We build light electric vehicles in small series and sell them through dealers.
Our dealers' customers want to fly short hops and drive the rest of the way in one machine.

1. We need a one-seat electric flying car: a passenger drone with a closed cabin that also drives on the road. We'll build 100 a year.
2. It carries one occupant of 85 kg. Its empty mass is 215 kg.
3. It flies for 20 minutes at an average of 31.5 kW, from a 355 V supply.
4. If any one lift drive fails, the pilot must still be able to land under control. If that isn't possible, something else must bring craft and occupant down.
5. Ready to fly, it fits within a circle of 5.5 m.
6. One person makes it ready for the road without tools. It then fits a space 1.6 m wide, 4.5 m long and 2.2 m high.
7. On the road it reaches 70 km/h and starts on a 15% slope with the occupant aboard.
8. Steering alone must not tip it over on a level road, at any speed that it reaches.
9. It takes a touchdown at 1 m/s without damage.
10. It charges from DC stations through a GB/T 20234.3 socket.
11. One control within the pilot's reach stops all drives. The doors open from inside without power.
12. It is driven and parked in the rain.
13. A dealer can replace a damaged lift unit with hand tools.
14. Our trade is welded frames and body panels. We have no autoclave, and heat treatment goes to an outside firm.

The designer's answer:

**What has to be lifted**

Without an autoclave, the structure becomes aluminium and the skin formed plastic sheet. I estimate 249 kg empty, 34 kg over the target. With the occupant that is 334 kg, or 3,277 N, and I size everything for this mass.

**How many rotors fit the circle**

Four rotors of about 2.2 m would fit the 5.5 m circle and need the least power, but with one stopped the craft can't hover level. Eight of about 1.4 m would also fit. They add two arms of some 9.5 kg each, and two more to stow within 1.6 m. I choose six of 1.45 m. The corner motors stand 1.74 m from the centre, so the circle measures 2 x (1.74 + 0.725) = 4.93 m.

Each rotor hovers on about 540 N, estimated at 2,400 rpm and 31 N m. Its direct-drive motor gives 35 N m continuously and 65 N m at peak. At 3,100 rpm I expect 920 N, together 1.7 times the weight.

With one rotor out, four carry the weight at 3,277 / 4 = 819 N each. That takes 31 x 819 / 540 = 47 N m, which the motors can give for a landing of about a minute. The rotor opposite the failed one turns either way, to hold the heading. Each motor is also rolled 3 degrees about its arm: 540 N x sin 3° x 1.74 m adds 49 N m of yaw at a corner.

The 20 minutes can't be had. Even ideal rotors of this size need 540 x √(540 / (2 x 1.225 x 1.65)) = 6.2 kW each, 37 kW in all. Real ones take about 54 kW.

**Arms that pass each other**

Arms that fold down would have to be lifted back up. From a front hinge at 1,648 mm, arm and blade in line reach 1,040 + 725 = 1,765 mm, which is into the ground. So the arms swing level on upright pins, and nobody carries their weight.

At one height, the folded front tubes would run through the middle hinges. The middle arms therefore stand on milled risers, 241 mm higher. Their motors hang upside down, which brings all six propellers to nearly one level. The middle arms fold first.

Each hinge is a 7075 fork and tongue with two 14 mm pins, 76 mm apart. One is the pivot, the other a ball lock pin that is pulled by hand. Full thrust at a front hinge gives 920 N x 1.04 m = 957 N m. Across ears 60 mm apart, each pin end takes 8 kN, or 36 MPa on the ear. One switch sees the open arm, and a second sees the lock pin fully home. A toothed brake behind each motor holds the blades where they are set for folding.

The corner spars are 7075 box, 50 x 56 x 3 mm. At the outermost front bolt the moment is 920 N x 1.37 m = 1,260 N m. With the 15 mm hole taken out, the section modulus is 7,500 mm³, which gives 168 MPa. The arm tubes are bought carbon tube, 50 x 43 mm, bonded and cross-bolted.

**A cage instead of a moulded tub**

A carbon tub would save mass but is best cured in an autoclave. The cage is 6061 box tube, sawn and welded in the soft T4 state, then aged in its jig by the outside firm. That allows 170 MPa at the seams. I estimate 150 MPa at 3 g on the wheels and 155 MPa at 5 g on the parachute's bridle, both still to be proved by load tests. Aircraft practice asks for a factor of 1.5, but 170 / 155 is 1.1: missed. The loaded tubes must become stronger, to bring their seams down to 170 / 1.5 = 113 MPa. Thicker walls alone may not do. With 5 mm instead of 3 mm, a 30 x 30 mm post is 1.36 times as strong, and 155 / 113 = 1.37 is needed even before the added mass. The load on each seam has to be worked out, to see which tubes need a deeper section.

At 100 a year, moulding tools for large panels don't pay. Nose, tail, roof cap and windscreen are vacuum-formed, and so have 3 degrees of draft and no undercuts. Door panes and sills are laser-cut sheet, bent hot along straight lines. Floor and bulkhead are flat laser-cut 5052. Hinges, legs and links are milled 7075, because they hold bushes, pins and fitted bolts.

**Three wheels under a tall body**

Four wheels would be steadier, but they add a corner and its mass to a craft that is already too heavy. With two wheels in front, 0.8 m apart, the line over which it tips passes only 400 x 840 / 1,925 = 175 mm to the side of the rotors' centre, near which the centre of mass lies. I estimate that it tips at 0.21 g.

So the steering is limited to 0.15 g. An actuator pushes a 12 mm bolt into a stepped cam on the column. At 70 km/h the steering wheel has 4.6 degrees left each way. That moves the rack 1.2 mm on a 160 mm arm, or 0.43 degrees at the road wheels. A turn at 0.15 g then has a radius of 257 m, and 1.925 / 257 is also 0.43 degrees. The road inverter gives only the speed that the bolt's measured position allows. Bends laid out for 70 km/h can be tighter, so the front track must grow to 1.4 m. The tipping line then lies 700 x 840 / 1,925 = 305 mm out, and the cam can allow 0.15 x 305 / 175 = 0.26 g, or 148 m. The axle beam needs thicker walls for this, as the wheels load it 540 mm outside its stays instead of 240 mm. The stays take more load too. The nose, whose sides reach down behind the wheels, could no longer be slid on from the front past the longer beam, and the wheels would stand outside its cover. Beam, stays, nose and front mudguards have to be worked out together.

The front wheels hang on leading links with 59 mm of travel, the rear wheel on a swing arm with 69 mm. A 5 kW motor drives the rear wheel by a toothed belt, 24 to 112 teeth. Its 40 N m peak becomes about 180 N m, or 655 N at the tyre. A 15% slope takes 486 N, plus about 50 N of rolling drag.

**Battery, leads and stopping**

Eight bought modules of 1,314 Wh lie under the seat, in two strings of 355 V. Hover draws 54,000 / 355 = 152 A. Each string has a 250 A fuse and its own contactor, so that one could carry a landing. Its 14.8 Ah modules would then give over ten times their one-hour current: their maker must confirm this, or they must be replaced by stronger ones. Rails bridge the battery, so the seat's weight stays off the modules.

Main leads run up behind the bulkhead to a box in the roof, with one 80 A branch for each arm. A conduit carries them over each hinge, and slack in the tube pays out as the arm folds. Two flight boards have separate buses and 12 V feeds. On each, the parachute's trigger, the contactor hold and the handle switch have plugs of three kinds, and none fits another's socket. With one kind for all, two of them could be swapped and fire the parachute. The stop button has two contacts, one in each circuit that holds the contactors. Front and rear brakes have a hydraulic circuit each.

The road motor, controllers, propellers, wheels, dampers, brake calipers and the rescue parachute are bought. So are the lift motors' stators and magnet rings; their aluminium bases and bells and their steel shafts are turned.

**Building and servicing**

Floor, steering, battery and seat go into the bare cage first, then the roof hub, parachute and swing arm, then skin, doors and front wheels. Each arm is built on the bench and then pinned on; propellers and roof lids come last. A dealer opens a roof lid by its two knobs, unplugs the arm, draws its leads out through the spar or riser and takes out its pins. The tail panels unscrew from the cabin to reach the power boxes.

**Check against the brief**

- Volume of 100: met. No process here needs more.
- Occupant of 85 kg: met for lift, 6 x 920 = 5,520 N against 3,277 N, but missed for the cage until its tubes are stronger. Empty mass: missed, about 249 kg, and stronger tubes and a longer axle will add to it. Is 215 kg a fixed limit for you?
- 355 V: met, 4 x 88.8 V in each string. 20 minutes at 31.5 kW: missed, about 11 minutes at 54 kW. Twenty would take over 18 kWh, as the added modules must be lifted too, against 10.5 kWh aboard: would shorter hops do?
- Landing with one drive out: to be tested. The parachute is rated for 400 kg, which leaves 66 kg. One for 340 kg would leave only 6 kg, and stronger tubes and a longer axle will add mass. The seams that carry it miss the factor of 1.5. It also needs height to open, which its maker must state; below that, only the remaining rotors can land the craft.
- Circle: met, 4.93 m.
- Road size: met, about 1.42 m wide (1.56 m with the wider track), 3.93 m long with the blades lengthwise, and 1.98 m high. Folding by one person: no tools needed, to be tried.
- 70 km/h: to be tested. It leaves 5,000 / 19.44 = 257 N for all drag. Rolling takes about 50 N of that; if body and folded arms need more than the other 207 N, the road motor must be stronger. The 15% slope: met by calculation.
- No tipping by steering: to be tested. By calculation it corners at 0.15 g and tips at 0.21 g. The price is very gentle cornering: bends tighter than 257 m at 70 km/h are missed. The wider track would raise the two figures to 0.26 g and 0.37 g.
- Touchdown at 1 m/s: to be tested, once its load on the wheels is worked out and the tubes are stronger. At 3 g the seams have only 170 / 150 = 1.13 in hand, and at 3.2 g the rear springs are used up.
- GB/T socket: fitted, with a battery manager for the stations' protocol, GB/T 27930. Charging is to be tried at a station.
- Stop control: to be tested, also for the belted pilot's reach to the dash. Doors: met, a knob draws both bolts, the upper one by cable.
- Rain: missed for driving, as the windscreen has no wiper and must get one; otherwise to be tested. Boards are covered, but the lift motors are open to the air for cooling, so their windings must be ordered sealed.
- Lift unit replaced with hand tools: to be tried. Screws and pins allow it, but the leads must be drawn through spar or riser, and the cap under the motor's screws is cut out of its silicone.
- Shop limits: met for autoclave and heat treatment. The milled and turned pieces need a machine shop besides.

The model that follows doesn't yet have the stronger tubes, the wider track or the wiper. Please don't release it for building until all three are in.

design.py (build123d, millimetres) builds the pieces and their assembly, and ends with product, the parts list, where each made piece names the folder of its shop programs. Its other words: bodies: what moves as one, the first standing still; joins: how the copies of a body hold; joints: a tree, each at 0 in the pose drawn; stops: copies that meet at the end of a range; loops: pins that close a linkage; couples: gears, screws, belts and cables; rolls: how it runs on the floor; springs: their two ends; cables: drawn only; order: each copy with the way it comes from, and how far; show: about six seconds of the product at work; along: threaded on before the wire is fixed; carries: the load of its use; yearly: how many are made in a year; spec: the ratings, loads, sizes and flows of such a product; drives: what moves each axis; tools: tool points with their payload; balances: it walks, flies, swims or balances. Part 1 of 7:

FILE: design.py
"""A one-seat electric tricycle with a closed cabin and six folding rotor arms.
+x points to the tail, -y is the left side, and the rotors are centred on the z axis."""
import functools
import itertools
import math
from collections import namedtuple

from build123d import *


sin = lambda degrees: math.sin(math.radians(degrees))
cos = lambda degrees: math.cos(math.radians(degrees))
tan = lambda degrees: math.tan(math.radians(degrees))
polar = lambda r, degrees: (r * cos(degrees), r * sin(degrees))
heading = lambda x, y: math.degrees(math.atan2(y, x))

# ---------------------------------------------------------------- cabin
HALF, WAIST, ROOF, BELLY = 400, 810, 1597, 240      # half width at the waist; heights of waist, roof and belly
LEAN_UP, LEAN_DOWN = 8.7, 3                         # the sides lean in above and below the waist
SKIN, SEAM, DRAFT, BOND = 2, 3, 3, 0.2
CREASE_R, FACET_R, SILL_R, SILL_TOP, SILL_FLANGE = 20, 10, 35, 320, 300
NOSE_END, NOSE_FOOT, NOSE_CORNER_R = -662, 252, 45
ARCH_X, ARCH_Z, ARCH_R, ARCH_LINER_Y = -730, 645, 170, 290
RIVET_D, LOW_RIVET, HIGH_RIVET = 5, (330, 355), (345, 24)      # in the arch's liner: y and z; y and the angle up the arch
SCREEN_WALL, SCREEN_BASE, SCREEN_SEAM = 3, 900, ((-770, WAIST), (-820, 900), (-347, ROOF))
# plan curves of nose and windscreen: height, x of the front, x where the curve begins, fullness
NOSE_ROWS = ((180, -1245, -790, 0.85), (640, -1269, -790, 0.85), (652, -1275, -790, 0.85), (662, -1277, -790, 0.85), (672, -1275.5, -790, 0.85), (682, -1269.5, -790, 0.85),
             (WAIST + 50, -1101, -790, 0.78))
SCREEN_ROWS = ((WAIST - 70, -1121, -745, 0.8), (882, -1176, -840, 0.8), (894, -1178, -844, 0.8), (904, -1175, -843, 0.8), (915, -1166, -835, 0.79),
               (ROOF + 50, -478, -340, 0.25))
STRIP_Z, STRIP_HEIGHT, LAMP_DEPTH = 853, 10, 4
LAMP_LEAD = 6                                       # hole behind each lamp
NOSE_LAMP, FRONT_MARKER, SIDE_MARKER_SIZE, SIDE_MARKER = (96, 12, 5), (70, 12, 5), (130, 12, 4), (430, 862)
TAIL_START, TAIL_R, BAND_TOP = 225, 100, 900
TAIL_WAIST_X, TAIL_ROOF_X, TAIL_BELLY_X = 640, 572, 432
TAIL_LOWER_EDGE = ((TAIL_START, WAIST), (205, 587), (189, 456), (189, BELLY))
TUNNEL_HALF, TUNNEL_TOP = 140, 670                  # opening for the swing arm
VENT_X, VENT_Z, VENT_D, VENT_PITCH, VENT_COUNT = 400, 1030, 8, (16, 14), (11, 3)
FLAP_X, FLAP_Z, FLAP_SIZE = 342, 518, (116, 104)
DOOR = ((-657, SILL_TOP + SEAM, 8), (170, SILL_TOP + SEAM, 150), (202, 587), (TAIL_START - SEAM, WAIST), (TAIL_START - SEAM, 1523, 8),
        (-318, 1523, 90), (-547, 1154), (-657, 965, 150))
DOOR_WINDOWS = (((-500, 1016, 15), (122, 1016, 15), (144, 1432, 40), (-266, 1432, 40)),
                ((-595, 410, 20), (110, 410, 90), (114, 720, 25), (-595, 720, 20)))
LINING, LINING_INSET, SEAL_BEAD, SEAL_FOOT, PILLAR_SEAL = 1, 12, 4.4, 10, (9, 9, 705)
DOOR_AXIS_X, DOOR_AXIS_DEPTH, DOOR_HINGES_S, DOOR_SWING = -686, 12, (-420, -90), 80
DOOR_TUBE, DOOR_POST_X, DOOR_FOOT_S, DOOR_BAR_END = (20, 20, 1.5), -632, -465, 200
DOOR_BAR_S, DOOR_RAIL_S, DOOR_SLANT_LEAN, DOOR_LOCK_AT = -55, 670, 28, (-15, 24)
HOOP_TUBE, HOOP_X, HOOP_R, BUSH_D = (15, 20, 1.5), 157, 115, 10
JAMB, JAMB_DEPTH, JAMB_LAP, JAMB_SPAN = 2, 6, 11, ((-650, -488), (228, -10))
LATCH_X, UPPER_LATCH_X, LATCH_THROW, DOOR_LOCK_D = 160, 145, 40, 14
LATCH_SCREWS, LATCH_BOLT = (-28, 28), (15, 27, 10)
KEEPER, KEEPER_SCREWS, KEEPER_SETTING = (43, 52, 4), (-18, 18), 2
CAP_HALF, CAP_FRONT_R, CAP_REAR_R, CAP_TAIL, CAP_NOSE_X, CAP_NOSE_R = 283, 526, 605, 577, -520, 135
CAP_EAVE, CAP_SHELF, CAP_TOP, CAP_INSET = 1686, 1735, 1788, 50
CAP_NOTCHES, SPAR_COLLAR = (485, 560), (50, 3)      # where the collars round the front and the rear spars begin; their length and wall
CAP_KNOBS = [(x, y) for x in (-200, 200) for y in (-200, 200)]
ROOF_LID, ROOF_OPENING, LID_SEAL = ((38, 260), 222), ((52, 246), 185), (3, 2)                 # from and to in x, half width; the seal free and squeezed
HATCH, HATCH_OPENING = ((266, 470), 127), ((278, 458), 115)                                   # over the parachute
CHIN_TOP, CHIN_LOW, CHIN_REAR = (-1243, ARCH_Z), (-1200, 480), -1143
GRILLE_Z, GRILLE_SIZE = 530, (200, 76)

# ---------------------------------------------------------------- frame of 6061 box tube (width, height, wall)
POST, RAIL, BEAM, STRUT, AXLE_BEAM = (30, 30, 1.5), (40, 30, 2), (60, 30, 1.5), (20, 25, 2), (60, 40, 2.5)
HEAVY_POST, DEEP_POST, DEEP_PILLAR, HEAVY_RAIL, WIDE_BEAM = (30, 30, 3), (30, 50, 3), (30, 50, 2.5), (40, 30, 3), (60, 40, 1.5)
DEEP_BEAM, BELT_BEAM, STAY, DEEP_SILL, TOP_RAIL, LIGHT_RAIL = (60, 50, 2), (50, 30, 2), (20, 20, 2), (50, 30, 2.5), (40, 30, 2.5), (40, 30, 1.5)
TUBE_DEPTH, TUBE_INSIDE = SKIN + POST[0] / 2, SKIN + POST[0]
FRONT_POST_X, REAR_POST_X, FRONT_HEADER_X = -712.5, 263, -330
FRONT_FACE, REAR_FACE = FRONT_POST_X - POST[0] / 2, REAR_POST_X + POST[0] / 2
SILL_S, RAIL_S, SCREEN_POST_S = -513, 794, 240      # along the side planes, from the waist
FLOOR_Z, MID_Z, DASH_Z, SHOULDER_Z, HEADER_TOP = 312.5, 585, 785, 1070, 1617
BATTERY_FRONT = -235
FLOOR_BEAMS_X = (FRONT_POST_X, (FRONT_POST_X + BATTERY_FRONT) / 2, (BATTERY_FRONT + REAR_POST_X) / 2)
FLOOR_BAY, FLOOR_BAR = FLOOR_BEAMS_X[1] - FRONT_POST_X, (30, 10)
LONGERON_Y, BRACE_TOP_X, STAY_Y, STAY_Z = 110, -905, 160, (598, 775)
SLEEVE = {6: 10, 8: 13, 10: 15}                     # outside diameters of the tubes that keep bolts from crushing a member
FLOOR, PANEL, FLOOR_HALF, FLOOR_START = 1.5, 1, 338, -644
FLOOR_WINDOW = (205, 150)                           # six of them leave the battery's tray in the outside air

# ---------------------------------------------------------------- arms
ARM_Z, HIGH_Z, ARM_SPREAD = 1648, 1889, 27
CORNER_R, MIDDLE_R = 1740, 1230                     # motor axes from the centre
FRONT_HINGE_R, REAR_HINGE_R, MIDDLE_HINGE_R = 700, 815, 450
FRONT_FOLD, REAR_FOLD, MIDDLE_FOLD = 140, 30, 90    # the corner arms fold back, the middle ones forward
Arm = namedtuple("Arm", "name angle hinge reach z turn hangs fold hand blade")
ARMS = (Arm("front left", 180 + ARM_SPREAD, FRONT_HINGE_R, CORNER_R, ARM_Z, 1, False, FRONT_FOLD, 1, -3),
        Arm("middle left", 270, MIDDLE_HINGE_R, MIDDLE_R, HIGH_Z, -1, True, MIDDLE_FOLD, -1, -63),
        Arm("rear left", -ARM_SPREAD, REAR_HINGE_R, CORNER_R, ARM_Z, 1, False, REAR_FOLD, 1, -52),
        Arm("rear right", ARM_SPREAD, REAR_HINGE_R, CORNER_R, ARM_Z, -1, False, REAR_FOLD, -1, -52),
        Arm("middle right", 90, MIDDLE_HINGE_R, MIDDLE_R, HIGH_Z, 1, True, MIDDLE_FOLD, 1, -60),
        Arm("front right", 180 - ARM_SPREAD, FRONT_HINGE_R, CORNER_R, ARM_Z, -1, False, FRONT_FOLD, -1, -51))
SPAR, SPAR_START, HUB_PLATE = (50, 56, 3), 130, 3
HUB_LOW, HUB_TOP = ARM_Z - SPAR[1] / 2 - HUB_PLATE, ARM_Z + SPAR[1] / 2 + HUB_PLATE
FRONT_SPAR_BOLTS = (160, 265, -FRONT_HEADER_X / cos(ARM_SPREAD))
REAR_SPAR_BOLTS = (160, 400, REAR_POST_X / cos(ARM_SPREAD))
RISER_FOOT, RISER_SHOULDER, EYE_Y = (95, 215), 1800, 115
RISER_SCREWS = [(x, y) for x in (-13, 13) for y in (112, 198)]
ROOT_LENGTH, ROOT_HALF, ROOT_HEIGHT, ROOT_WALL_X = 140, 32, 76, -43
ROOT_BOLTS_X, ROOT_BOLT_Z, SPAR_END_X, SWITCH_AT = (-125, -68), -13, -52, (-17.5, 16.5)
PIN_SWITCH, PIN_SWITCH_SCREWS, SENSING_GAP = (16, 28, 8), (-20, -8), 2
PIN_TIP, BALL_ROOM = 14, 6                          # the lock pin's length beyond the root, and the part of it where its balls stand out
CONDUIT_D, CONDUIT_AT, CONDUIT_BUSH, CONDUIT_END = 18.5, (-3, 3), 23, 230                     # NW 14: 14.2 inside, for a bundle of 12.5
PIN_Y, PIN_D, EAR_R, TONGUE, FORK_GAP = 38, 14, 16, 42, 44.2
STOP_D, STOP_LEVER, PARK_LEVER, PARK_PLAY, CABLE_BORE, FITTED = 8, 14, 16, 0.1, 30, 10
ROOT_SLOT_X = PIN_D / 2 + PARK_PLAY - 2 * PIN_Y * sin(REAR_FOLD)                              # the lock pin just drops behind a folded rear arm
COLLAR, SLEEVE_D, COLLAR_X, COLLAR_BOLT_X, SOCKET_X, STOP_LENGTH = 58, 57, (45, 100, 157), 130, 62, 75
COLLAR_BOLT_Y = 3                                   # off the middle, so that the conduit passes it
SLEEVE_NECK = (140, 54)                             # where the sleeve steps down, and to what diameter
TONGUE_HOLLOWS = ((-5, 36), (50, 44))               # where each begins, and its diameter
TUBE_D, TUBE_BORE, GLUE_GAP = 50, 43, 0.1
FITTING_VOID, FITTING_SOCKET = 49, 126              # as extruded, and the depth that is bored for the tube
FITTING_X, FITTING_Z, FITTING_WIDTH, ELBOW_R = (-245, 45), (-29, 38), 58, 50
FITTING_SEAM_X, FITTING_SEAMS_Z, RISER_SEAMS_X, GROOVE = -108, (-21, 0, 21), (250, 285), (2, 0.5)
TUBE_END_X, FITTING_BOLT_X, POCKET_X, POCKET_WIDTH = -120, -158, -50, 51
FITTING_SLOTS, FITTING_SLOT = [(x, z) for x in (-224, -180, -136) for z in (-9, 9)], (22, 7)
PAD_Z, PAD_TILT, PAD_WALL, PAD_START = 35.5, 3, 10, -76
YAW_TILT = 3                                        # each fitting is rolled on its tube, so that the rotor's thrust adds to its torque in yaw
MOTOR_SCREWS, LEAD_X = [(x, y) for x in (-25, 25) for y in (-16, 16)], -53
NUT_ROOM, LEAD_D, ESC_PORT, BASE_VENT_D, BELL_VENT_D = 30, 16, (56, 22), 20, 30
ESC_X, ESC_WIDTH, ESC_BODY, ESC_FINS, ESC_NOTCHES_Y = (-236, -46), 66, 52, 6, (-15, 15)
ESC_SCREWS, ESC_PORT_X = [(x, y) for x in (-222, -70) for y in (-23, 23)], -88
MOTOR_D, BASE_D, BASE_FLANGE, RING_Z, BELL_Z = 152, 140, 4, (7, 76), (70, 78, 90)
RING_BAND_Z, RING_SCREW_Z = 18, 73
STATOR_D, STATOR_BORE, STATOR_Z, AIR_GAP, RING_BORE = 136, 76, (14, 64), 0.7, 146
END_TURNS, STATOR_KEY, STATOR_KEY_Z, WARM_PRESS = 5, (3, 8), 20, 0.03
INDEX_LOCK, INDEX_LOCK_SCREWS = (42, -24, -42), [(0, -21), (0, 21)]
MOTOR_BEARING, MOTOR_BEARINGS_Z, BOSS_TOP, SPIGOT_D = (20, 42, 12, 27), (1, 52), 64, 26       # 6004
PROP_D, PROP_HUB, PROP_DROOP, PROP_PLATE, CAMBER = 1450, (170, 72, 18), 20, 5, 0.03
PROP_SCREWS = [polar(27.5, 60 * k) for k in range(6)]
# blade sections: radius, chord, thickness, pitch angle
BLADE = ((60, 56, 15, 0), (90, 60, 14, 4), (150, 88, 12, 18), (240, 104, 10, 19), (360, 94, 8, 14), (500, 74, 6, 10.5), (620, 53, 4.5, 8.5),
         (690, 34, 3, 8), (PROP_D / 2, 12, 1.6, 7.5))

# ---------------------------------------------------------------- running gear
TYRE_R, TYRE_WIDTH, RIM_R, TRACK, FRONT_AXLE_X, REAR_AXLE_X = 275, 100, 185, 800, -1085, 840
WHEEL_BEARING, HUB_Z, HUB_FACE, HUB_PILOT = (20, 47, 14, 28.6), (-55, 35), 48, 52             # 6204
HUB_SCREWS = [polar(36, 60 + 120 * k) for k in range(3)]
TRIM_SEAT, TRIM_TOP, TRIM_SPACER, DISTANCE_TUBE = 58, 70, (8.4, 11), (20.5, 26)
DISC_D, DISC, COVER_R, COVER_Z, LOBE_R, LOBE_TURN = 168, 3, 193, (44, 55), 138, 45
# the front corner, from the middle of its wheel: x to the tail, y up, z outward
KINGPIN_X, KINGPIN_Z, CROWN_Y, KINGPIN_DEPTH, LEG = -35, -100, 268, 38, 36
LINK_PIVOT, LINK_Z, LINK_BOSS_Z, LINK_SWING = (105, 35), (-80, -64), -34, 31
LINK_BOSSES, LINK_WIDTH, BUTTON = (28, 38), 45, (20, 2, 8, 12)
DAMPER_TOP, DAMPER_Z = (0, 200), -108
EYE_BOLT, EYE_WIDTH, EYE_HAT = 8, 16, (8.2, 12, 7.1, 20, 0.9)                                 # each damper eye turns on two top-hat sleeves, which its bolt clamps
TIE_AT, TIE_SCREW = (125, 255, -110), (10, 12, 8, 13)                                         # ISO 7379 10 x 12
CALIPER_HOLES, CALIPER_ANGLE, REAR_CALIPER_TURN = [polar(100, a) for a in (-12, -30)], -72, 245
FRONT_CALIPER_TURN, CARRIER, CARRIER_BUSH, CARRIER_WINDOW = -25, 10, (30, 34, 10, 42, 2), (42, -50, 30)
TORQUE_AT, TORQUE_BALL, TORQUE_EYE, TORQUE_ARM = (30, -125), (8, 13, 12), (24, 9), 12
HEAD, HEAD_HEIGHT, FLANGE = 44, 70, 2
PIVOT_BUSH, KINGPIN_BUSH, ARM_BUSH = (20, 24, 16, 28, FLANGE), (25, 30, 20, 35, FLANGE), (PIN_D, 16, 12, 22, 1)
RACK_X, RACK_Z, RACK_HALF, RACK_TRAVEL, PINION_D = FRONT_AXLE_X + TIE_AT[0], 522, 160, 73, 30
RACK_PLATE, RACK_SCREWS = 5, [(x, y) for x in (-18, 18) for y in (-55, 55)]
COLUMN_ANGLE, COLUMN_S, COLUMN_D, COLUMN_BUSH_S, COLUMN_HOLE = 34, (50, 760), 20, 520, 5.1
STEERING_R, STEERING_HUB = 150, 30
# the steering limiter: each step of its cam leaves the wheel the angle that makes 0.15 g at 16, 25, 35, 50 and 70 km/h
LIMITS, CAM_R, CAM_STEP, CAM_S, CAM, CAM_HUB = (87, 36, 18, 9, 4.6), 62, 6, 80, 6, (30, 54)
LIMIT_BOLT, LIMIT_PLAY, LIMIT_THREAD, LIMIT_GAP = (12, 70), 0.05, (6, 10), 2
LIMIT_GUIDE, ACTUATOR, ACTUATOR_NOSE = (22, 80), (30, 75), (16, 10, 1.5)
SWING_PIVOT, SWING_Y, SWING_PLATE, SWING_ANGLE, HANGER = (400, 310), 84, 10, 9, 8
HANGER_Y, CHEEK, LUG = SWING_Y + SWING_PLATE + EYE_WIDTH, 5, (36, 16, 13)                     # the lug: its length, and its reach below and above the eye
SWING_SLEEVE, SWING_HOLE = (13, 19.96), 12.2
ROAD_MOTOR, ROAD_MOTOR_D, ROAD_MOTOR_LENGTH, SWING_BRACE = (470, 405), 170, 130, (525, 288)
ROAD_MOTOR_SCREWS, GLAND_ANGLE = [polar(55, a) for a in (75, 165, 255, 345)], 115
REAR_DAMPER_LOW, REAR_DAMPER_TOP = (490, 530), (305, 600)
BELT_Y, BELT_WIDTH, BELT_PITCH, TEETH = 54, 25, 8, (24, 112)                                  # HTD 8M
BELT_CASE_WALL, BELT_CASE_ROOM, BELT_CASE_FRONT, BELT_CASE_SCREWS = 2.5, 16, 630, ((722, 334), (815, 310))
GUARD_R, GUARD_RIM, GUARD_HALF, GUARD_SCREWS = 325, 520, 212, ((700, 534), (750, 534))

# ---------------------------------------------------------------- inside
MODULE, MODULE_POLE, MODULE_COUNT, CASE, CASE_TOP, CASE_HALF, CASE_BOLT_Y = (225, 125, 100), (85, 40), (2, 4), 1, 445, 256, 200
SEAT_WALL, SEAT_HALF, SEAT_FRONT, SEAT_HIP, SEAT_NECK, SEAT_TOP = 3, 215, -270, 195, 1000, 1300
SEAT_PAD, BACK_PAD, SEAT_PAD_HALF, SEAT_PAD_X = (340, 40), (440, 30), 135, -35               # length and thickness
SEAT_TUBE, SEAT_RAIL_Y, SEAT_GAP, SEAT_LEG_D, POLE_BOOT = (40, 30, 1.5), 100, 5, 14, (22, 17)
STRAP_Y, LAP_X, LAP_Y, LAP_BOLT_Y, WEBBING, ANCHOR = 75, -60, 260, 280, 2, 3
BARRIER, SERVICE_PLUG, SERVICE_PORT, VENT_PORT, VENT_Y = 0.5, (80, 56, 42), (40, 16, 8), (100, 20, 10), 190
FLIGHT_BOARD, VEHICLE_BOARD, BOARD_LIFT, COVER_WALL, COVER_DEPTH = (90, 70, 1.6), (140, 70, 1.6), 10, 1.6, 40
FLIGHT_BOARDS_X, ANTENNAS_X, VEHICLE_BOARD_Z = (-185, 185), (-245, 245), 800
# the first pin of each plug on the boards
PLUGS = {"12 V": (-39, -4), "CAN": (39, 11.5), "GNSS": (10, 29), "LOCKS": (-22, -29), "CHUTE": (13, -29), "HOLD": (24, -29), "HANDLE": (26, 29), "STOP": (52, 2), "INPUTS": (-20, 29),
         "HORN": (-47, -29), **{name: (-23 + 11 * k, -29) for k, name in enumerate(("RIGHT LATCH", "RIGHT TURN", "BRAKE LAMP", "LAMPS", "LEFT TURN", "LEFT LATCH", "MAIN", "PRECHARGE"))}}
# boxes behind the bulkhead: y, z, width, height, depth
Unit = namedtuple("Unit", "y z width height depth")
CONTACTORS, INVERTER = Unit(-190, 790, 220, 150, 90), Unit(190, 790, 200, 150, 70)
CONVERTER, BACKUP, LOW_FUSES = Unit(-130, 950, 130, 90, 45), Unit(130, 950, 150, 95, 65), Unit(-5, 950, 110, 70, 40)
CHUTE, CHUTE_LUG, UNIT_PLUG = Unit(0, 1405, 220, 640, 174), 4, 8
CHUTE_HANDLE_X, HORN_AT, BRIDLE_Y = -75, (120, 700), 231
FUSE_BOX, FUSE_BOX_SCREWS = (100, 150, 50), ((-40, 0), (40, 0))
PEDALS, JOYSTICK = [(FRONT_POST_X + FLOOR_BAY / 2, y) for y in (-100, 100)], (BATTERY_FRONT - FLOOR_BAY / 2, 260)
RANGE_FINDER, FLOOR_UNIT_SCREWS, EARTH_AT, GROMMET = (-380, 0), (-25, 25), (296, 520), 1.5
PEDAL_HOLES = (-25, 0, 25, 50, 75)                  # the pedals can be set 25 or 50 nearer; the spare holes drain the footwell
DASH_BRACKET, DASH_HALF, DASH_BOLT_Y, SWITCHES_Y = 5, 110, 80, (78, -42, -82)
TAIL_BRACKET, TAIL_BRACKET_WALL, TAIL_SCREW_DEPTH = (60, 35, 36), 1.5, 46


# ================================================================ features and places
UP = (Align.CENTER, Align.CENTER, Align.MIN)
X, Y, Z = Vector(1, 0, 0), Vector(0, 1, 0), Vector(0, 0, 1)
PITCH = {3: 0.5, 4: 0.7, 5: 0.8, 6: 1, 8: 1.25, 10: 1.5, 12: 1.75, 16: 2}
CLEAR = {3: 3.4, 4: 4.5, 5: 5.5, 6: 6.6, 8: 9, 10: 11}
CORE = {3: 2.5, 4: 3.3, 5: 4.2, 6: 5, 8: 6.8, 10: 8.5}
TAPPING_PILOT, PRESS = 3.8, 0.012
CUT, KEEP = Mode.SUBTRACT, Mode.INTERSECT


def block(xs, ys, zs, mode=Mode.ADD):
    with Locations(tuple(sum(v) / 2 for v in (xs, ys, zs))):
        Box(*(abs(b - a) for a, b in (xs, ys, zs)), mode=mode)


def rod(starts, along, d, length, mode=Mode.ADD):
    with Locations(*[Plane(Vector(*p), z_dir=along) for p in starts]):
        Cylinder(d / 2, length, align=UP, mode=mode)


def bore(starts, along, d, depth):
    rod(starts, along, d, depth, CUT)


def tapped(starts, along, d, depth):
    """A blind thread, with the tap drill three pitches deeper."""
    bore(starts, along, d, depth)
    bore(starts, along, CORE[d], depth + 3 * PITCH[d])


def at_z(points, z):
    return [(x, y, z) for x, y in points]


def outline(*corners):
    """A polygon; a third number rounds its corner."""
    with BuildSketch() as s:
        Polygon(*[c[:2] for c in corners], align=None)
        for c in corners:
            if len(c) > 2:
                fillet(s.vertices().sort_by_distance(c[:2])[0], c[2])
    return s.sketch


def wrapped(*circles):
    """Tangents round circles (x, y, r), counter-clockwise; a negative r is a hollow."""
    pairs = list(zip(circles, circles[1:] + circles[:1]))
    normals = [heading(b[0] - a[0], b[1] - a[1]) - math.degrees(math.acos((a[2] - b[2]) / math.dist(a[:2], b[:2]))) for a, b in pairs]
    on = lambda c, angle: (c[0] + c[2] * cos(angle), c[1] + c[2] * sin(angle))
    with BuildSketch() as s:
        with BuildLine():
            for (a, b), before, angle in zip(pairs, normals[-1:] + normals, normals):
                if a[2]:
                    turn = (angle - before) % 360 - 360 * (a[2] < 0)
                    ThreePointArc(on(a, before), on(a, before + turn / 2), on(a, angle))
                Line(on(a, angle), on(b, angle))
        make_face()
    return s.sketch


def moved_in(points, by):
    """A polyline moved to its left, with mitred corners."""
    ways = [(Vector(*b) - Vector(*a)).normalized() for a, b in zip(points, points[1:])]
    lefts = [Vector(-w.Y, w.X) for w in ways]
    shifts = [(a + b) / (1 + a.dot(b)) for a, b in zip(lefts[:1] + lefts, lefts + lefts[-1:])]
    return [(p[0] + by * s.X, p[1] + by * s.Y) for p, s in zip(points, shifts)]


Strip = namedtuple("Strip", "plane points thickness radius")      # bent sheet: its middle line in a plane, and the inner radius


def strip_section(strip):
    t, line = strip.thickness, strip.points
    turns = [(Vector(*b) - Vector(*a)).cross(Vector(*c) - Vector(*b)).Z > 0 for a, b, c in zip(line, line[1:], line[2:])]
    sides = []
    for way in (1, -1):
        first, *corners, last = moved_in(line, way * t / 2)
        sides += [first, *[(*c, strip.radius + t * (left != (way > 0))) for c, left in zip(corners, turns)], last][::way]
    return strip.plane * outline(*sides)


def turned(profile, mode=Mode.ADD):
    """Revolves (r, z) corners about z."""
    revolve(Plane.XZ * outline(*profile), Axis.Z, mode=mode)


def faceted(facets, wall=0, rounded=0):
    """What lies behind all planes (point, outward normal), less a wall; its outer edges may be rounded."""
    with BuildPart() as p:
        Box(6000, 6000, 6000)
        for point, normal in facets:
            way = Vector(*normal).normalized()
            split(bisect_by=Plane(Vector(*point) - way * (rounded or wall), z_dir=way), keep=Keep.BOTTOM)
        if rounded:
            offset(amount=rounded - wall, kind=Kind.ARC)
    return p.part


def left_and_right(*facets):
    return [((x, s * y, z), (a, s * b, c)) for (x, y, z), (a, b, c) in facets for s in (1, -1)]


def from_side(sketch, mode=KEEP):
    """Trims right through the cabin, by an outline in x and z."""
    extrude(Plane.XZ * sketch, 2 * HALF, both=True, mode=mode)


def other_hand(shape):
    with BuildPart() as p:
        add(mirror(shape, Plane.XZ, mode=Mode.PRIVATE))
    return p.part


def facing(point, way, x_dir=None):
    return Plane(Vector(*point), x_dir=x_dir, z_dir=way).location


def on_right(place):
    """The same place on the right side, for a symmetric piece or one of the other hand."""
    p, flip = Plane(place), lambda v: Vector(v.X, -v.Y, v.Z)
    return facing(flip(p.origin), flip(p.z_dir), flip(p.x_dir))


def both(*places):
    return [*places, *map(on_right, places)]


def side(z, depth=0, lean=None):
    """Half the width at height z, of a face that lies depth inside the skin."""
    lean = lean or (LEAN_UP if z >= WAIST else -LEAN_DOWN)
    return HALF - (z - WAIST) * tan(lean) - depth / cos(lean)


UPPER = facing((0, -HALF, WAIST), (0, -cos(LEAN_UP), sin(LEAN_UP)), X)
LOWER = facing((0, -HALF, WAIST), (0, -cos(LEAN_DOWN), -sin(LEAN_DOWN)), X)
HERE, OVER = Location(), Rot(180, 0, 0)


# ================================================================ standard parts
SCREW_HEAD = {3: (5.5, 2.5), 4: (7, 3), 5: (8.5, 4), 6: (10, 5), 8: (13, 6), 10: (16, 8), 12: (18, 10)}
LOCK_NUT = {5: (8, 4.7, 1.5), 6: (10, 5.2, 1.8), 8: (13, 6.8, 2.4), 10: (16, 8.4, 3), 12: (18, 10.8, 3.6), 16: (24, 14.8, 4.8)}
WASHER, WIDE_WASHER = {6: (6.4, 12, 1.6), 8: (8.4, 16, 1.6), 10: (10.5, 20, 2), 12: (13, 24, 2.5), 16: (17, 30, 3)}, (6.4, 18, 1.6)


def hexagon(flats, z0, z1, mode=Mode.ADD):
    with BuildSketch(Plane.XY.offset(z0)) as s:
        RegularPolygon(flats / 2, 6, major_radius=False)
    extrude(s.sketch, z1 - z0, mode=mode)


@functools.cache
def make_screw(d, length):
    """ISO 4762."""
    head, key = SCREW_HEAD[d]
    with BuildPart() as p:
        turned([(0, -length), (d / 2 - 0.4, -length), (d / 2, 0.4 - length), (d / 2, 0), (head / 2, 0), (head / 2, 0.9 * d), (0.45 * head, d), (0, d)])
        hexagon(key, 0.45 * d, d, CUT)
    return p.part


@functools.cache
def make_button_screw(d, length):
    """ISO 7380."""
    head, key = {3: (5.7, 2), 8: (14, 5)}[d]
    with BuildPart() as p:
        turned([(0, -length), (0.45 * d, -length), (d / 2, 0.05 * d - length), (d / 2, 0), (head / 2, 0), (head / 2, d / 8), (head / 4, 0.55 * d), (0, 0.55 * d)])
        hexagon(key, 0.225 * d, 0.55 * d, CUT)
    return p.part


FITTED_THREAD = 15


@functools.cache
def make_fitted_bolt(grip):
    """Close-tolerance M10 for reamed holes: the plain shank ends inside the washer, so that no thread lies in the joint."""
    with BuildPart() as p:
        add(make_screw(FITTED, grip + 1 + FITTED_THREAD))
        turned([(FITTED / 2 - 0.01, 0), (FITTED, 0), (FITTED, -grip - 1), (FITTED / 2 - 0.01, -grip - 1)], CUT)
    return p.part


def make_dowel(d, length):
    """ISO 2338, m6."""
    with BuildPart() as p:
        Cylinder(d / 2 + 0.005, length, align=UP)
    return p.part


@functools.cache
def make_tapping_screw():
    """Pan head, 4.8 x 13."""
    with BuildPart() as p:
        turned([(0, -13), (1.2, -13), (2.4, -11), (2.4, 0), (4.55, 0), (4.55, 2.3), (3, 4), (0, 4)])
    return p.part


@functools.cache
def make_shoulder_screw(d, length, thread, thread_length):
    """ISO 7379, from the face that its shoulder bears on."""
    with BuildPart() as p:
        rod([(0, 0, -thread_length)], Z, thread, thread_length)
        rod([(0, 0, 0)], Z, d - 0.03, length)
        rod([(0, 0, length)], Z, d + 6, 7)
        hexagon(d / 2, length + 3, length + 7, CUT)
    return p.part


@functools.cache
def make_nut(d):
    """ISO 7040."""
    flats, height, collar = LOCK_NUT[d]
    with BuildPart() as p:
        turned([(d / 2, 0), (0.49 * flats, 0), (0.6 * flats, 0.08 * flats), (0.6 * flats, height), (0.47 * flats, height), (0.4 * flats, height + collar), (d / 2, height + collar)])
        hexagon(flats, 0, height + collar, KEEP)
    return p.part


def make_dome_nut():
    """DIN 1587 M6."""
    with BuildPart() as p:
        hexagon(10, 0, 4.8)
        turned([(0, 4.8), (4.75, 4.8), (4.75, 12, 4.5), (0, 12)])
        bore([(0, 0, 0)], Z, 6, 7.2)
    return p.part


@functools.cache
def make_ring(inside, outside, length):
    with BuildPart() as p:
        Cylinder(outside / 2, length, align=UP)
        Hole(inside / 2)
    return p.part


def make_inner_ring(bearing):
    return make_ring(bearing[0], bearing[3], bearing[2])


def make_outer_ring(bearing):
    """With the balls and seals."""
    return make_ring(bearing[3] + 0.2, bearing[1], bearing[2])


def make_bush(bush):
    """Flanged; the flange lies on z = 0."""
    inside, outside, length, flange, thick = bush
    with BuildPart() as p:
        rod([(0, 0, -length)], Z, outside, length)
        rod([(0, 0, 0)], Z, flange, thick)
        Hole(inside / 2)
    return p.part


def port(size, less=0):
    """A cable port: width, height and corner radius."""
    w, h, r = size[0] - 2 * less, size[1] - 2 * less, size[2] - less
    with BuildSketch() as s:
        Circle(r) if w == h else SlotOverall(w, h) if h == 2 * r else RectangleRounded(w, h, r)
    return s.sketch


def make_grommet(size, wall):
    """Its flange lies on z = 0."""
    with BuildPart() as p:
        extrude(port(size), -wall)
        extrude(port(size, -2 * GROMMET), GROMMET)
        extrude(port(size, GROMMET), wall + GROMMET, both=True, mode=CUT)
    return p.part


def make_spring_pin(d, length, wall=1.5, slot=1):
    """ISO 8752, drawn a little into its hole; the slot is at +y."""
    with BuildPart() as p:
        Cylinder(d / 2 + 0.03, length, align=UP)
        chamfer(p.edges().filter_by(GeomType.CIRCLE), 0.5)
        Hole(d / 2 - wall)
        block((-slot / 2, slot / 2), (0, d), (0, length), CUT)
    return p.part


def make_lamp(length, width, depth):
    """A sealed LED bar along x, with its back on z = 0."""
    with BuildPart() as p:
        with BuildSketch():
            SlotOverall(length, width)
        extrude(amount=depth)
        fillet(p.edges().group_by(Axis.Z)[-1], min(depth, width / 2) - 1)
    return p.part


# ================================================================ skin
def plan_curve(z, front, start, full, half):
    """Control points round the front, from the left side to the right; both ends run out at the draft."""
    reach = start - front
    shoulder = (start - full * reach, half - full * reach * tan(DRAFT))
    return [(start, -half, z), (shoulder[0], -shoulder[1], z), (start - reach * (16 - 8 * full) / 6, 0, z), (*shoulder, z), (start, half, z)]


def prow(rows, wall, half, end):
    """A ruled loft through plan curves, a wall inside them; half(x, z) is half the width at the flat flanks."""
    fronts = moved_in([(r[1], r[0]) for r in rows], -wall)
    with BuildPart() as p:
        sections = []
        for (front, z), (_, _, start, full) in zip(fronts, rows):
            points = plan_curve(z, front, start, full, half(start, z, wall))
            flank = Wire.make_polygon([points[-1], (end, half(end, z, wall), z), (end, -half(end, z, wall), z), points[0]], close=False)
            sections.append(Face(Wire([Edge.make_bezier(*points), *flank.edges()])))
        loft(sections, ruled=True)
    return p.part


def seam_x(z):
    """The windscreen's rear edge."""
    (x0, z0), (x1, z1) = SCREEN_SEAM[1:]
    return x0 + (x1 - x0) * (z - z0) / (z1 - z0)


SCREEN_LAP = 12     # of the windscreen on its pillar
nose_half = lambda x, z, wall=0: side(z, wall, -LEAN_DOWN) + (x - FRONT_FACE) * tan(DRAFT)
screen_half = lambda x, z, wall=0: side(z, wall, LEAN_UP) + (x - seam_x(z) + SCREEN_LAP) * tan(DRAFT)


@functools.cache
def nose_body(wall=0):
    return prow(NOSE_ROWS, wall, nose_half, NOSE_END + 30)


@functools.cache
def screen_body(wall=0):
    return prow(SCREEN_ROWS, wall, screen_half, SCREEN_SEAM[-1][0] + 40)


def nose_outline():
    return outline((-1300, ARCH_Z), (ARCH_X, ARCH_Z, ARCH_R), (ARCH_X, NOSE_FOOT), (NOSE_END, NOSE_FOOT), (NOSE_END, WAIST, NOSE_CORNER_R), (-1300, WAIST))


def screen_outline():
    with BuildSketch() as s:
        add(outline((-1300, WAIST), *SCREEN_SEAM, (-1300, ROOF)))
        add(outline((-1300, WAIST + BOND), (0, WAIST + BOND), (0, ROOF - 1), (-1300, ROOF - 1)), mode=KEEP)
    return s.sketch


def make_nose():
    with BuildPart() as p:
        add(nose_body())
        add(nose_body(SKIN), mode=CUT)
        from_side(nose_outline())
    return p.part


STRIP_LEAD_AT = facing((-835, -screen_half(-835, STRIP_Z, SKIN - SCREEN_WALL), STRIP_Z), -Y)


def skin_holes(d, *places):
    with Locations(*places):
        Cylinder(d / 2, 4 * SKIN, mode=CUT)


def make_windscreen():
    with BuildPart() as p:
        add(screen_body(SKIN - SCREEN_WALL))
        add(screen_body(SKIN), mode=CUT)
        from_side(screen_outline())
        skin_holes(LAMP_LEAD, STRIP_LEAD_AT)
    return p.part


def make_light_strip():
    with BuildPart() as p:
        add(screen_body(SKIN - SCREEN_WALL - LAMP_DEPTH))
        block((-1300, -825), (-HALF, HALF), (STRIP_Z - STRIP_HEIGHT / 2, STRIP_Z + STRIP_HEIGHT / 2), KEEP)
        add(screen_body(SKIN - SCREEN_WALL), mode=CUT)
    return p.part


ARCH_LINER = Strip(Plane.XZ, [(ARCH_X + SKIN / 2, NOSE_FOOT), (ARCH_X + SKIN / 2, ARCH_Z + SKIN / 2), (ARCH_X - ARCH_R - 20, ARCH_Z + SKIN / 2)], SKIN, ARCH_R)

LINER_RIVETS = [facing((ARCH_X, -LOW_RIVET[0], LOW_RIVET[1]), -X),
                Pos(ARCH_X - ARCH_R, -HIGH_RIVET[0], ARCH_Z - ARCH_R) * Rot(0, -HIGH_RIVET[1], 0) * facing((ARCH_R - BOND / 2, 0, 0), -X)]


def make_liner_rivet():
    """A push rivet; its split barb springs out behind the liner."""
    r, grip = RIVET_D / 2 - 0.1, SKIN + BOND
    with BuildPart() as p:
        turned([(0, -7), (r - 0.8, -7), (r + 0.5, -grip), (r, -grip), (r, 0), (RIVET_D, 0), (RIVET_D, 1.5, 1), (0, 1.5)])
        block((-1, 1), (-RIVET_D, RIVET_D), (-7, 0), CUT)
    return p.part


@functools.cache
def make_arch_liner():
    with BuildPart() as p:
        extrude(Pos(0, -ARCH_LINER_Y, 0) * strip_section(ARCH_LINER), HALF, dir=-Y)
        add(nose_body(SKIN + 0.15), mode=KEEP)
        skin_holes(RIVET_D, *LINER_RIVETS)
    return p.part


SCUTTLE, SCUTTLE_Z, SCUTTLE_PORT = 1.5, DASH_Z + POST[0] / 2, (-760, -206)


def make_scuttle():
    """The shelf under the windscreen."""
    rear, notch = FRONT_POST_X + POST[0] / 2, side(SCUTTLE_Z, TUBE_INSIDE + 1)
    with BuildPart() as p:
        top = section(nose_body(SKIN + 0.15), Plane.XY.offset(SCUTTLE_Z + SCUTTLE), mode=Mode.PRIVATE)
        extrude(top.face(), SCUTTLE, dir=-Z)
        extrude(outline((-1300, -HALF), (FRONT_FACE - 4, -HALF), (FRONT_FACE - 4, 4 - notch), (rear, 4 - notch), (rear, notch - 4), (FRONT_FACE - 4, notch - 4), (FRONT_FACE - 4, HALF), (-1300, HALF)), ROOF, mode=KEEP)
        block((FRONT_FACE - 2, rear), (-DASH_HALF - 2, DASH_HALF + 2), (SCUTTLE_Z, ROOF), CUT)
        bore([(*SCUTTLE_PORT, SCUTTLE_Z)], Z, 16, SCUTTLE)
    return p.part


def side_strip(depth, thickness):
    """A sheet on the left side, with the crease at the waist."""
    middle = depth + thickness / 2
    return Strip(Plane.YZ, moved_in([(-side(z), z) for z in (BELLY, WAIST, ROOF + 20)], -middle), thickness, CREASE_R - depth - thickness)


DOOR_LOCK = LOWER * Pos(LATCH_X + DOOR_LOCK_AT[0], DOOR_BAR_S + DOOR_LOCK_AT[1], 0)


def door_outline(grown=0):
    with BuildSketch() as s:
        add(outline(*DOOR))
        if grown:
            offset(amount=grown)
    return s.sketch


def side_sheet(shape, strip):
    extrude(strip_section(strip), 1000, both=True)
    from_side(shape)


DOOR_PANE, DOOR_LINING = side_strip(0, SKIN), side_strip(SKIN, LINING)


@functools.cache
def make_door_pane():
    with BuildPart() as p:
        side_sheet(door_outline(), DOOR_PANE)
        skin_holes(DOOR_LOCK_D + 1, DOOR_LOCK)
    return p.part


@functools.cache
def make_door_lining():
    with BuildPart() as p:
        side_sheet(door_outline(-LINING_INSET), DOOR_LINING)
        for window in DOOR_WINDOWS:
            from_side(outline(*window), CUT)
        skin_holes(DOOR_LOCK_D + 1, DOOR_LOCK)
    return p.part


@functools.cache
def make_side_glass():
    """The fixed glazing ahead of and above the door."""
    foot, *edge = moved_in(SCREEN_SEAM, -2)
    with BuildSketch() as s:
        add(outline((foot[0] + 2, WAIST + 1), (foot[0] + 2, WAIST - 32), (TAIL_START - SEAM, WAIST - 32), (TAIL_START - SEAM, ROOF - 1), (edge[1][0], ROOF - 1), edge[0]))
        add(door_outline(SEAM), mode=CUT)
        add(offset(nose_outline(), 1.5, mode=Mode.PRIVATE), mode=CUT)
    with BuildPart() as p:
        side_sheet(s.faces().sort_by(SortBy.AREA)[-1], DOOR_PANE)
    return p.part


SILL = Strip(Plane.YZ, moved_in([(-SILL_FLANGE, BELLY), (-side(BELLY), BELLY), (-side(460), 460)], -SKIN / 2), SKIN, SILL_R - SKIN)


@functools.cache
def make_sill():
    end = TAIL_LOWER_EDGE[-1][0] - SEAM
    with BuildSketch() as s:
        add(outline((NOSE_END + SEAM, BELLY - 5), (end, BELLY - 5), (end, SILL_TOP + 80), (0, SILL_TOP + 80), (0, SILL_TOP), (NOSE_END + SEAM, SILL_TOP)))
        add(door_outline(SEAM), mode=CUT)
    with BuildPart() as p:
        side_sheet(s.faces().sort_by(SortBy.AREA)[-1], SILL)
    return p.part


def seam_band(reach):
    """Along the door's top and front, from where the free bead ends to that far beyond the glass's edge."""
    end = POST_FACE - PILLAR_SEAL[0] - BOND
    with BuildSketch() as s:
        add(door_outline(SEAM + reach))
        add(door_outline(SEAM - SEAL_BEAD), mode=CUT)
        add(outline((-700, WAIST + 20), (end, WAIST + 20), (end, ROOF), (-700, ROOF)), mode=KEEP)
    return s.sketch


@functools.cache
def make_door_seal():
    """Foam rubber, drawn free: its foot sticks behind the side glass, and the door squeezes its bead by a third. Below the waist the seams drain outward."""
    with BuildPart() as bead:
        side_sheet(seam_band(0), DOOR_PANE)
    with BuildPart() as p:
        side_sheet(seam_band(SEAL_FOOT), side_strip(SKIN, 3))
        add(bead.part)
    return p.part


def make_pillar_seal():
    """Foam rubber on the rear pillar, drawn free: the door's rear edge squeezes it by a third."""
    with BuildPart() as p:
        block((-PILLAR_SEAL[0], 0), (-PILLAR_SEAL[2] / 2, PILLAR_SEAL[2] / 2), (-PILLAR_SEAL[1], 0))
    return p.part


def tail_flank(lean):
    """The left flank of the tail: it touches the rear post and closes in at the draft."""
    return (REAR_FACE, -HALF, WAIST), (tan(DRAFT), -1, tan(lean))


@functools.cache
def tail_body(lean, wall=0, low=None, high=None):
    """The tail above (lean > 0) or below the waist, running on past the heights low and high."""
    far = (TAIL_ROOF_X, ROOF) if lean > 0 else (TAIL_BELLY_X, BELLY)
    back = (TAIL_WAIST_X, 0, WAIST), (1, 0, (TAIL_WAIST_X - far[0]) / (far[1] - WAIST))
    bottom = ((TAIL_WAIST_X, 0, low - 10) if low else (TAIL_LOWER_EDGE[-1][0], 0, BELLY)), (tan(DRAFT), 0, -1)
    top = (TAIL_WAIST_X, 0, high + 10), (tan(DRAFT), 0, 1)
    with BuildPart() as p:
        add(faceted([*left_and_right(tail_flank(lean)), back, bottom, top, ((150 - 2 * wall, 0, 0), (-1, 0, 0))], wall))
        fillet([e for e in p.edges() if abs(e.tangent_at(0.5).Z) > 0.8 and e.center().X > 300], TAIL_R - wall)
        if not low:
            fillet([e for e in p.faces().sort_by(Axis.Z)[0].edges() if e.center().X > 160], SILL_R - wall)
    return p.part


TAIL_UPPER_SPAN, BAND_SPAN = (BAND_TOP + SEAM, ROOF - 0.5), (WAIST + SEAM, BAND_TOP)


def tail_shell(span):
    add(tail_body(LEAN_UP, 0, *span))
    add(tail_body(LEAN_UP, SKIN, *span), mode=CUT)
    block((TAIL_START, 700), (-500, 500), span, KEEP)


def on_tail(x, z):
    """On the left flank of the tail, z outward."""
    lean = LEAN_UP if z > WAIST else -LEAN_DOWN
    return facing((x, -side(z) + (x - REAR_FACE) * tan(DRAFT), z), tail_flank(lean)[1], (1, tan(DRAFT), 0))


TAIL_LEAN = (TAIL_WAIST_X - TAIL_ROOF_X) / (ROOF - WAIST)
on_back = lambda z: facing((TAIL_WAIST_X - TAIL_LEAN * (z - WAIST), 0, z), (1, 0, TAIL_LEAN), Y)
TAIL_LAMP_AT = on_back(SIDE_MARKER[1])
BAND_LAMPS = [TAIL_LAMP_AT, *both(on_tail(*SIDE_MARKER))]
VENTS = both(*[on_tail(VENT_X, VENT_Z) * Pos((i + j % 2 / 2 - (VENT_COUNT[0] - 1) / 2) * VENT_PITCH[0], (j - 1) * VENT_PITCH[1]) for j in range(VENT_COUNT[1]) for i in range(VENT_COUNT[0] - j % 2)])


def make_upper_tail():
    with BuildPart() as p:
        tail_shell(TAIL_UPPER_SPAN)
        skin_holes(VENT_D, *VENTS)
    return p.part


# the tail's three panels are screwed on from the cabin, and come off for the boxes behind them
TAIL_FIXINGS = [both(*[plane * Pos(REAR_FACE + PANEL, s, -SKIN - BOND) for s in heights]) for plane, heights in ((LOWER, (-410, -130)), (UPPER, (47,)), (UPPER, (150, 600)))]
BRACKET = Strip(Plane.XZ, moved_in([(0, -TAIL_BRACKET[0]), (0, 0), polar(TAIL_BRACKET[1], -DRAFT)], -TAIL_BRACKET_WALL / 2), TAIL_BRACKET_WALL, 1.5)
CLINCH_HOLE = 8.75


def make_tail_bracket():
    with BuildPart() as p:
        extrude(strip_section(BRACKET), TAIL_BRACKET[2] / 2, both=True)
        bore([(0, 0, -TAIL_SCREW_DEPTH)], X, CLINCH_HOLE, TAIL_BRACKET_WALL)
    return p.part


def make_waist_band():
    with BuildPart() as p:
        tail_shell(BAND_SPAN)
        skin_holes(LAMP_LEAD, *BAND_LAMPS)
    return p.part

def make_tail_lamp():
    with BuildPart() as p:
        add(tail_body(LEAN_UP, -LAMP_DEPTH, *BAND_SPAN))
        block((590, 700), (-500, 500), (BAND_SPAN[0] + 10, BAND_SPAN[1] - 10), KEEP)
        add(tail_body(LEAN_UP, 0, *BAND_SPAN), mode=CUT)
    return p.part


def lower_tail_outline():
    return outline(*TAIL_LOWER_EDGE[:-1], (TAIL_LOWER_EDGE[-1][0], BELLY - 20), (700, BELLY - 20), (700, WAIST))


def flap_outline(grown=0):
    w, h = (v / 2 + grown for v in FLAP_SIZE)
    return outline((-w, -h, 4 + grown), (w, -h, 30 + grown), (w, h, 30 + grown), (-w, h, 4 + grown))


def tunnel_outline():
    return outline((-TUNNEL_HALF, 0), (TUNNEL_HALF, 0), (TUNNEL_HALF, TUNNEL_TOP, 50), (-TUNNEL_HALF, TUNNEL_TOP, 50))


def make_lower_tail():
    with BuildPart() as p:
        add(tail_body(-LEAN_DOWN, 0, None, WAIST))
        add(tail_body(-LEAN_DOWN, SKIN, None, WAIST), mode=CUT)
        from_side(lower_tail_outline())
        extrude(Plane.YZ * tunnel_outline(), 800, mode=CUT)
        extrude(Plane.XZ * Pos(FLAP_X, FLAP_Z) * flap_outline(1.5), HALF + 50, mode=CUT)
    return p.part


FLAP_AXIS, FLAP_SWING = (5 - FLAP_SIZE[0] / 2, -4), 90


def make_charge_inlet():
    """GB/T 20234.3 socket in its bowl, behind the skin: DC+, DC- and PE, then A+, A-, S+, S-, CC1 and CC2."""
    w, h = (v / 2 for v in FLAP_SIZE)
    with BuildPart() as p:
        block((-w - 2.5, w + 12), (-h - 12, h + 12), (-SKIN - 26, -SKIN))
        rod([(8, 0, -75)], Z, 72, 50)
        extrude(Pos(0, 0, -SKIN) * flap_outline(1), 20, dir=-Z, mode=CUT)
        bore([(8 + x, y, -55) for x, y in ((-17, 0), (17, 0), (0, -21))], Z, 14, 40)
        bore([(8 + x, y, -55) for x, y in ((-15, -19), (15, -19), (-12, 20), (12, 20), (0, 24), (0, 14))], Z, 6, 40)
        rod([(FLAP_AXIS[0], -h - 2, FLAP_AXIS[1])], Y, 2.9, 2 * h + 4)
    return p.part


def make_charge_flap():
    with BuildPart() as p:
        extrude(flap_outline(), SKIN, dir=-Z)
        rod([(FLAP_AXIS[0], -35, FLAP_AXIS[1])], Y, 7, 70)
        bore([(FLAP_AXIS[0], -60, FLAP_AXIS[1])], Y, 3, 120)
        rod([(38, 0, -20 - SKIN)], Z, 18, 22 + SKIN)
        block((37, 39), (-5, 5), (-2, 3), CUT)
    return p.part


def cap_facets():
    """The walls of the roof cap, and the slopes above them."""
    walls, slopes = [], []
    for reach, angle in ((CAP_HALF, 90), (CAP_FRONT_R, 180 - ARM_SPREAD), (CAP_REAR_R, ARM_SPREAD)):
        walls += left_and_right(((*polar(reach, angle), ROOF), (*polar(1, angle), tan(DRAFT))))
        slopes += left_and_right(((*polar(reach - (CAP_EAVE - ROOF) * tan(DRAFT), angle), CAP_EAVE), (*polar(CAP_SHELF - CAP_EAVE, angle), CAP_INSET)))
    walls += [((CAP_TAIL, 0, ROOF), (1, 0, tan(DRAFT))), ((CAP_NOSE_X - 20, 0, ROOF), (-1, 0, tan(DRAFT)))]
    slopes += [((CAP_TAIL - 5, 0, CAP_EAVE), (1, 0, 1)), ((CAP_NOSE_X - 70, 0, CAP_EAVE), (-1, 0, 6))]
    return walls, slopes


@functools.cache
def cap_body(wall=0):
    base = (0, 0, ROOF - 20 - 2 * wall), (0, 0, -1)
    walls, slopes = cap_facets()
    ridge = [((0, 0, CAP_TOP), (0, 0, 1)), ((-70, 0, CAP_TOP), (-1, 0, 5.5)), ((70, 0, CAP_TOP), (1, 0, 5.5)), ((0, 0, CAP_SHELF - 20), (0, 0, -1)),
             *left_and_right(((0, 172, CAP_TOP), (0, 1, 1)), ((-55, 172, CAP_TOP), (-1, 0.7, 2.2)), ((55, 172, CAP_TOP), (1, 0.7, 2.2)))]
    with BuildPart() as p:
        add(faceted([*walls, *slopes, base, ((0, 0, CAP_SHELF), (0, 0, 1))], wall, FACET_R))
        add(faceted(ridge, wall, FACET_R))
        r = lambda z: CAP_NOSE_R - wall - (z - ROOF) * tan(DRAFT)
        nose = outline((0, base[0][2] + wall), (r(base[0][2] + wall), base[0][2] + wall), (r(CAP_EAVE - 16 - wall), CAP_EAVE - 16 - wall, 12 - wall), (0, CAP_EAVE + 6 - wall))
        revolve(Plane.XZ * Pos(CAP_NOSE_X, 0) * nose, Axis((CAP_NOSE_X, 0, 0), Z))
    return p.part


def in_roof(size, radius=0):
    """A rectangle in plan, behind the middle."""
    (near, far), half = size
    return outline(*[(x, y, *[radius] * bool(radius)) for x, y in ((near, -half), (far, -half), (far, half), (near, half))])


def riser_hole(grown=0):
    with BuildSketch() as s:
        with Locations((0, sum(RISER_FOOT) / 2 + 2)):
            RectangleRounded(SPAR[0] + 8 + 2 * grown, RISER_FOOT[1] - RISER_FOOT[0] + 16 + 2 * grown, 10.5 + grown)
    return s.sketch


def cap_openings():
    """For the risers, the two lids and the parachute."""
    with BuildSketch() as s:
        with PolarLocations(0, 2):
            add(riser_hole())
            add(in_roof(ROOF_OPENING, 15))
        add(in_roof(HATCH_OPENING, 10))
    return s.sketch


NOTCH_HALF, NOTCH_TOP = SPAR[0] / 2 + SPAR_COLLAR[1], ARM_Z + SPAR[1] / 2 + SPAR_COLLAR[1]
collar_at = lambda arm: Rot(0, 0, arm.angle) * Pos(CAP_NOTCHES[cos(arm.angle) > 0], 0, 0)


def cap_notches():
    """In the walls, from the rim up to the spars' collars."""
    with BuildSketch() as s:
        with Locations(*[collar_at(arm) * Pos(SPAR_COLLAR[0] / 2, 0) for arm in ARMS if not arm.hangs]):
            RectangleRounded(SPAR_COLLAR[0] + 30, 2 * NOTCH_HALF, 10.5)
    return s.sketch


def make_roof_cap():
    with BuildPart() as p:
        add(cap_body())
        add(cap_body(SKIN), mode=CUT)
        split(bisect_by=Plane.XY.offset(ROOF))
        extrude(cap_openings(), 2 * ROOF, mode=CUT)
        extrude(cap_notches(), NOTCH_TOP, mode=CUT)
        bore(at_z(CAP_KNOBS, CAP_SHELF + 1), -Z, CLEAR[6] + 0.4, 10)
    return p.part


def on_cap(plan, low, high):
    """A layer that follows the cap's top within an outline, between two heights over its face."""
    extrude(Pos(0, 0, CAP_EAVE + 10) * plan, CAP_TOP - CAP_EAVE)
    add(cap_body(-high), mode=KEEP)
    add(cap_body(-low), mode=CUT)


def make_roof_lid():
    """Two knobs hold it; under the lids lie the plugs of the arms, the fuses and the antennas."""
    with BuildPart() as p:
        on_cap(in_roof(ROOF_LID), LID_SEAL[1], LID_SEAL[1] + SKIN)
        bore(at_z(CAP_KNOBS, CAP_SHELF - 5), Z, CLEAR[6] + 0.4, 20)
    return p.part


def make_lid_seal():
    """Foam rubber, drawn free: the lid squeezes it by a third."""
    with BuildPart() as p:
        on_cap(in_roof(ROOF_LID) - in_roof(ROOF_OPENING, 15), 0, LID_SEAL[0])
        bore(at_z(CAP_KNOBS, CAP_SHELF - 5), Z, CLEAR[6] + 0.4, 20)
    return p.part


def make_hatch():
    """Taped over the opening; the parachute's rocket blows it off, and rises between the rotors, 0.55 m from the nearest."""
    with BuildPart() as p:
        on_cap(in_roof(HATCH), BOND / 2, BOND / 2 + SKIN)
    return p.part


def make_riser_collar():
    """Foam rubber between the cap and a riser, drawn squeezed."""
    with BuildPart() as p:
        on_cap(riser_hole(), -8, 0)
        block((-SPAR[0] / 2, SPAR[0] / 2), RISER_FOOT, (HUB_TOP, HIGH_Z), CUT)
    return p.part


def make_spar_collar():
    """Foam rubber round a spar, drawn squeezed; it fills the notch in the cap's wall."""
    with BuildPart() as p:
        block((0, SPAR_COLLAR[0]), (-NOTCH_HALF, NOTCH_HALF), (ROOF + SKIN + 1, NOTCH_TOP))
        block((0, SPAR_COLLAR[0]), (-SPAR[0] / 2, SPAR[0] / 2), (ARM_Z - SPAR[1] / 2, ARM_Z + SPAR[1] / 2), CUT)
    return p.part
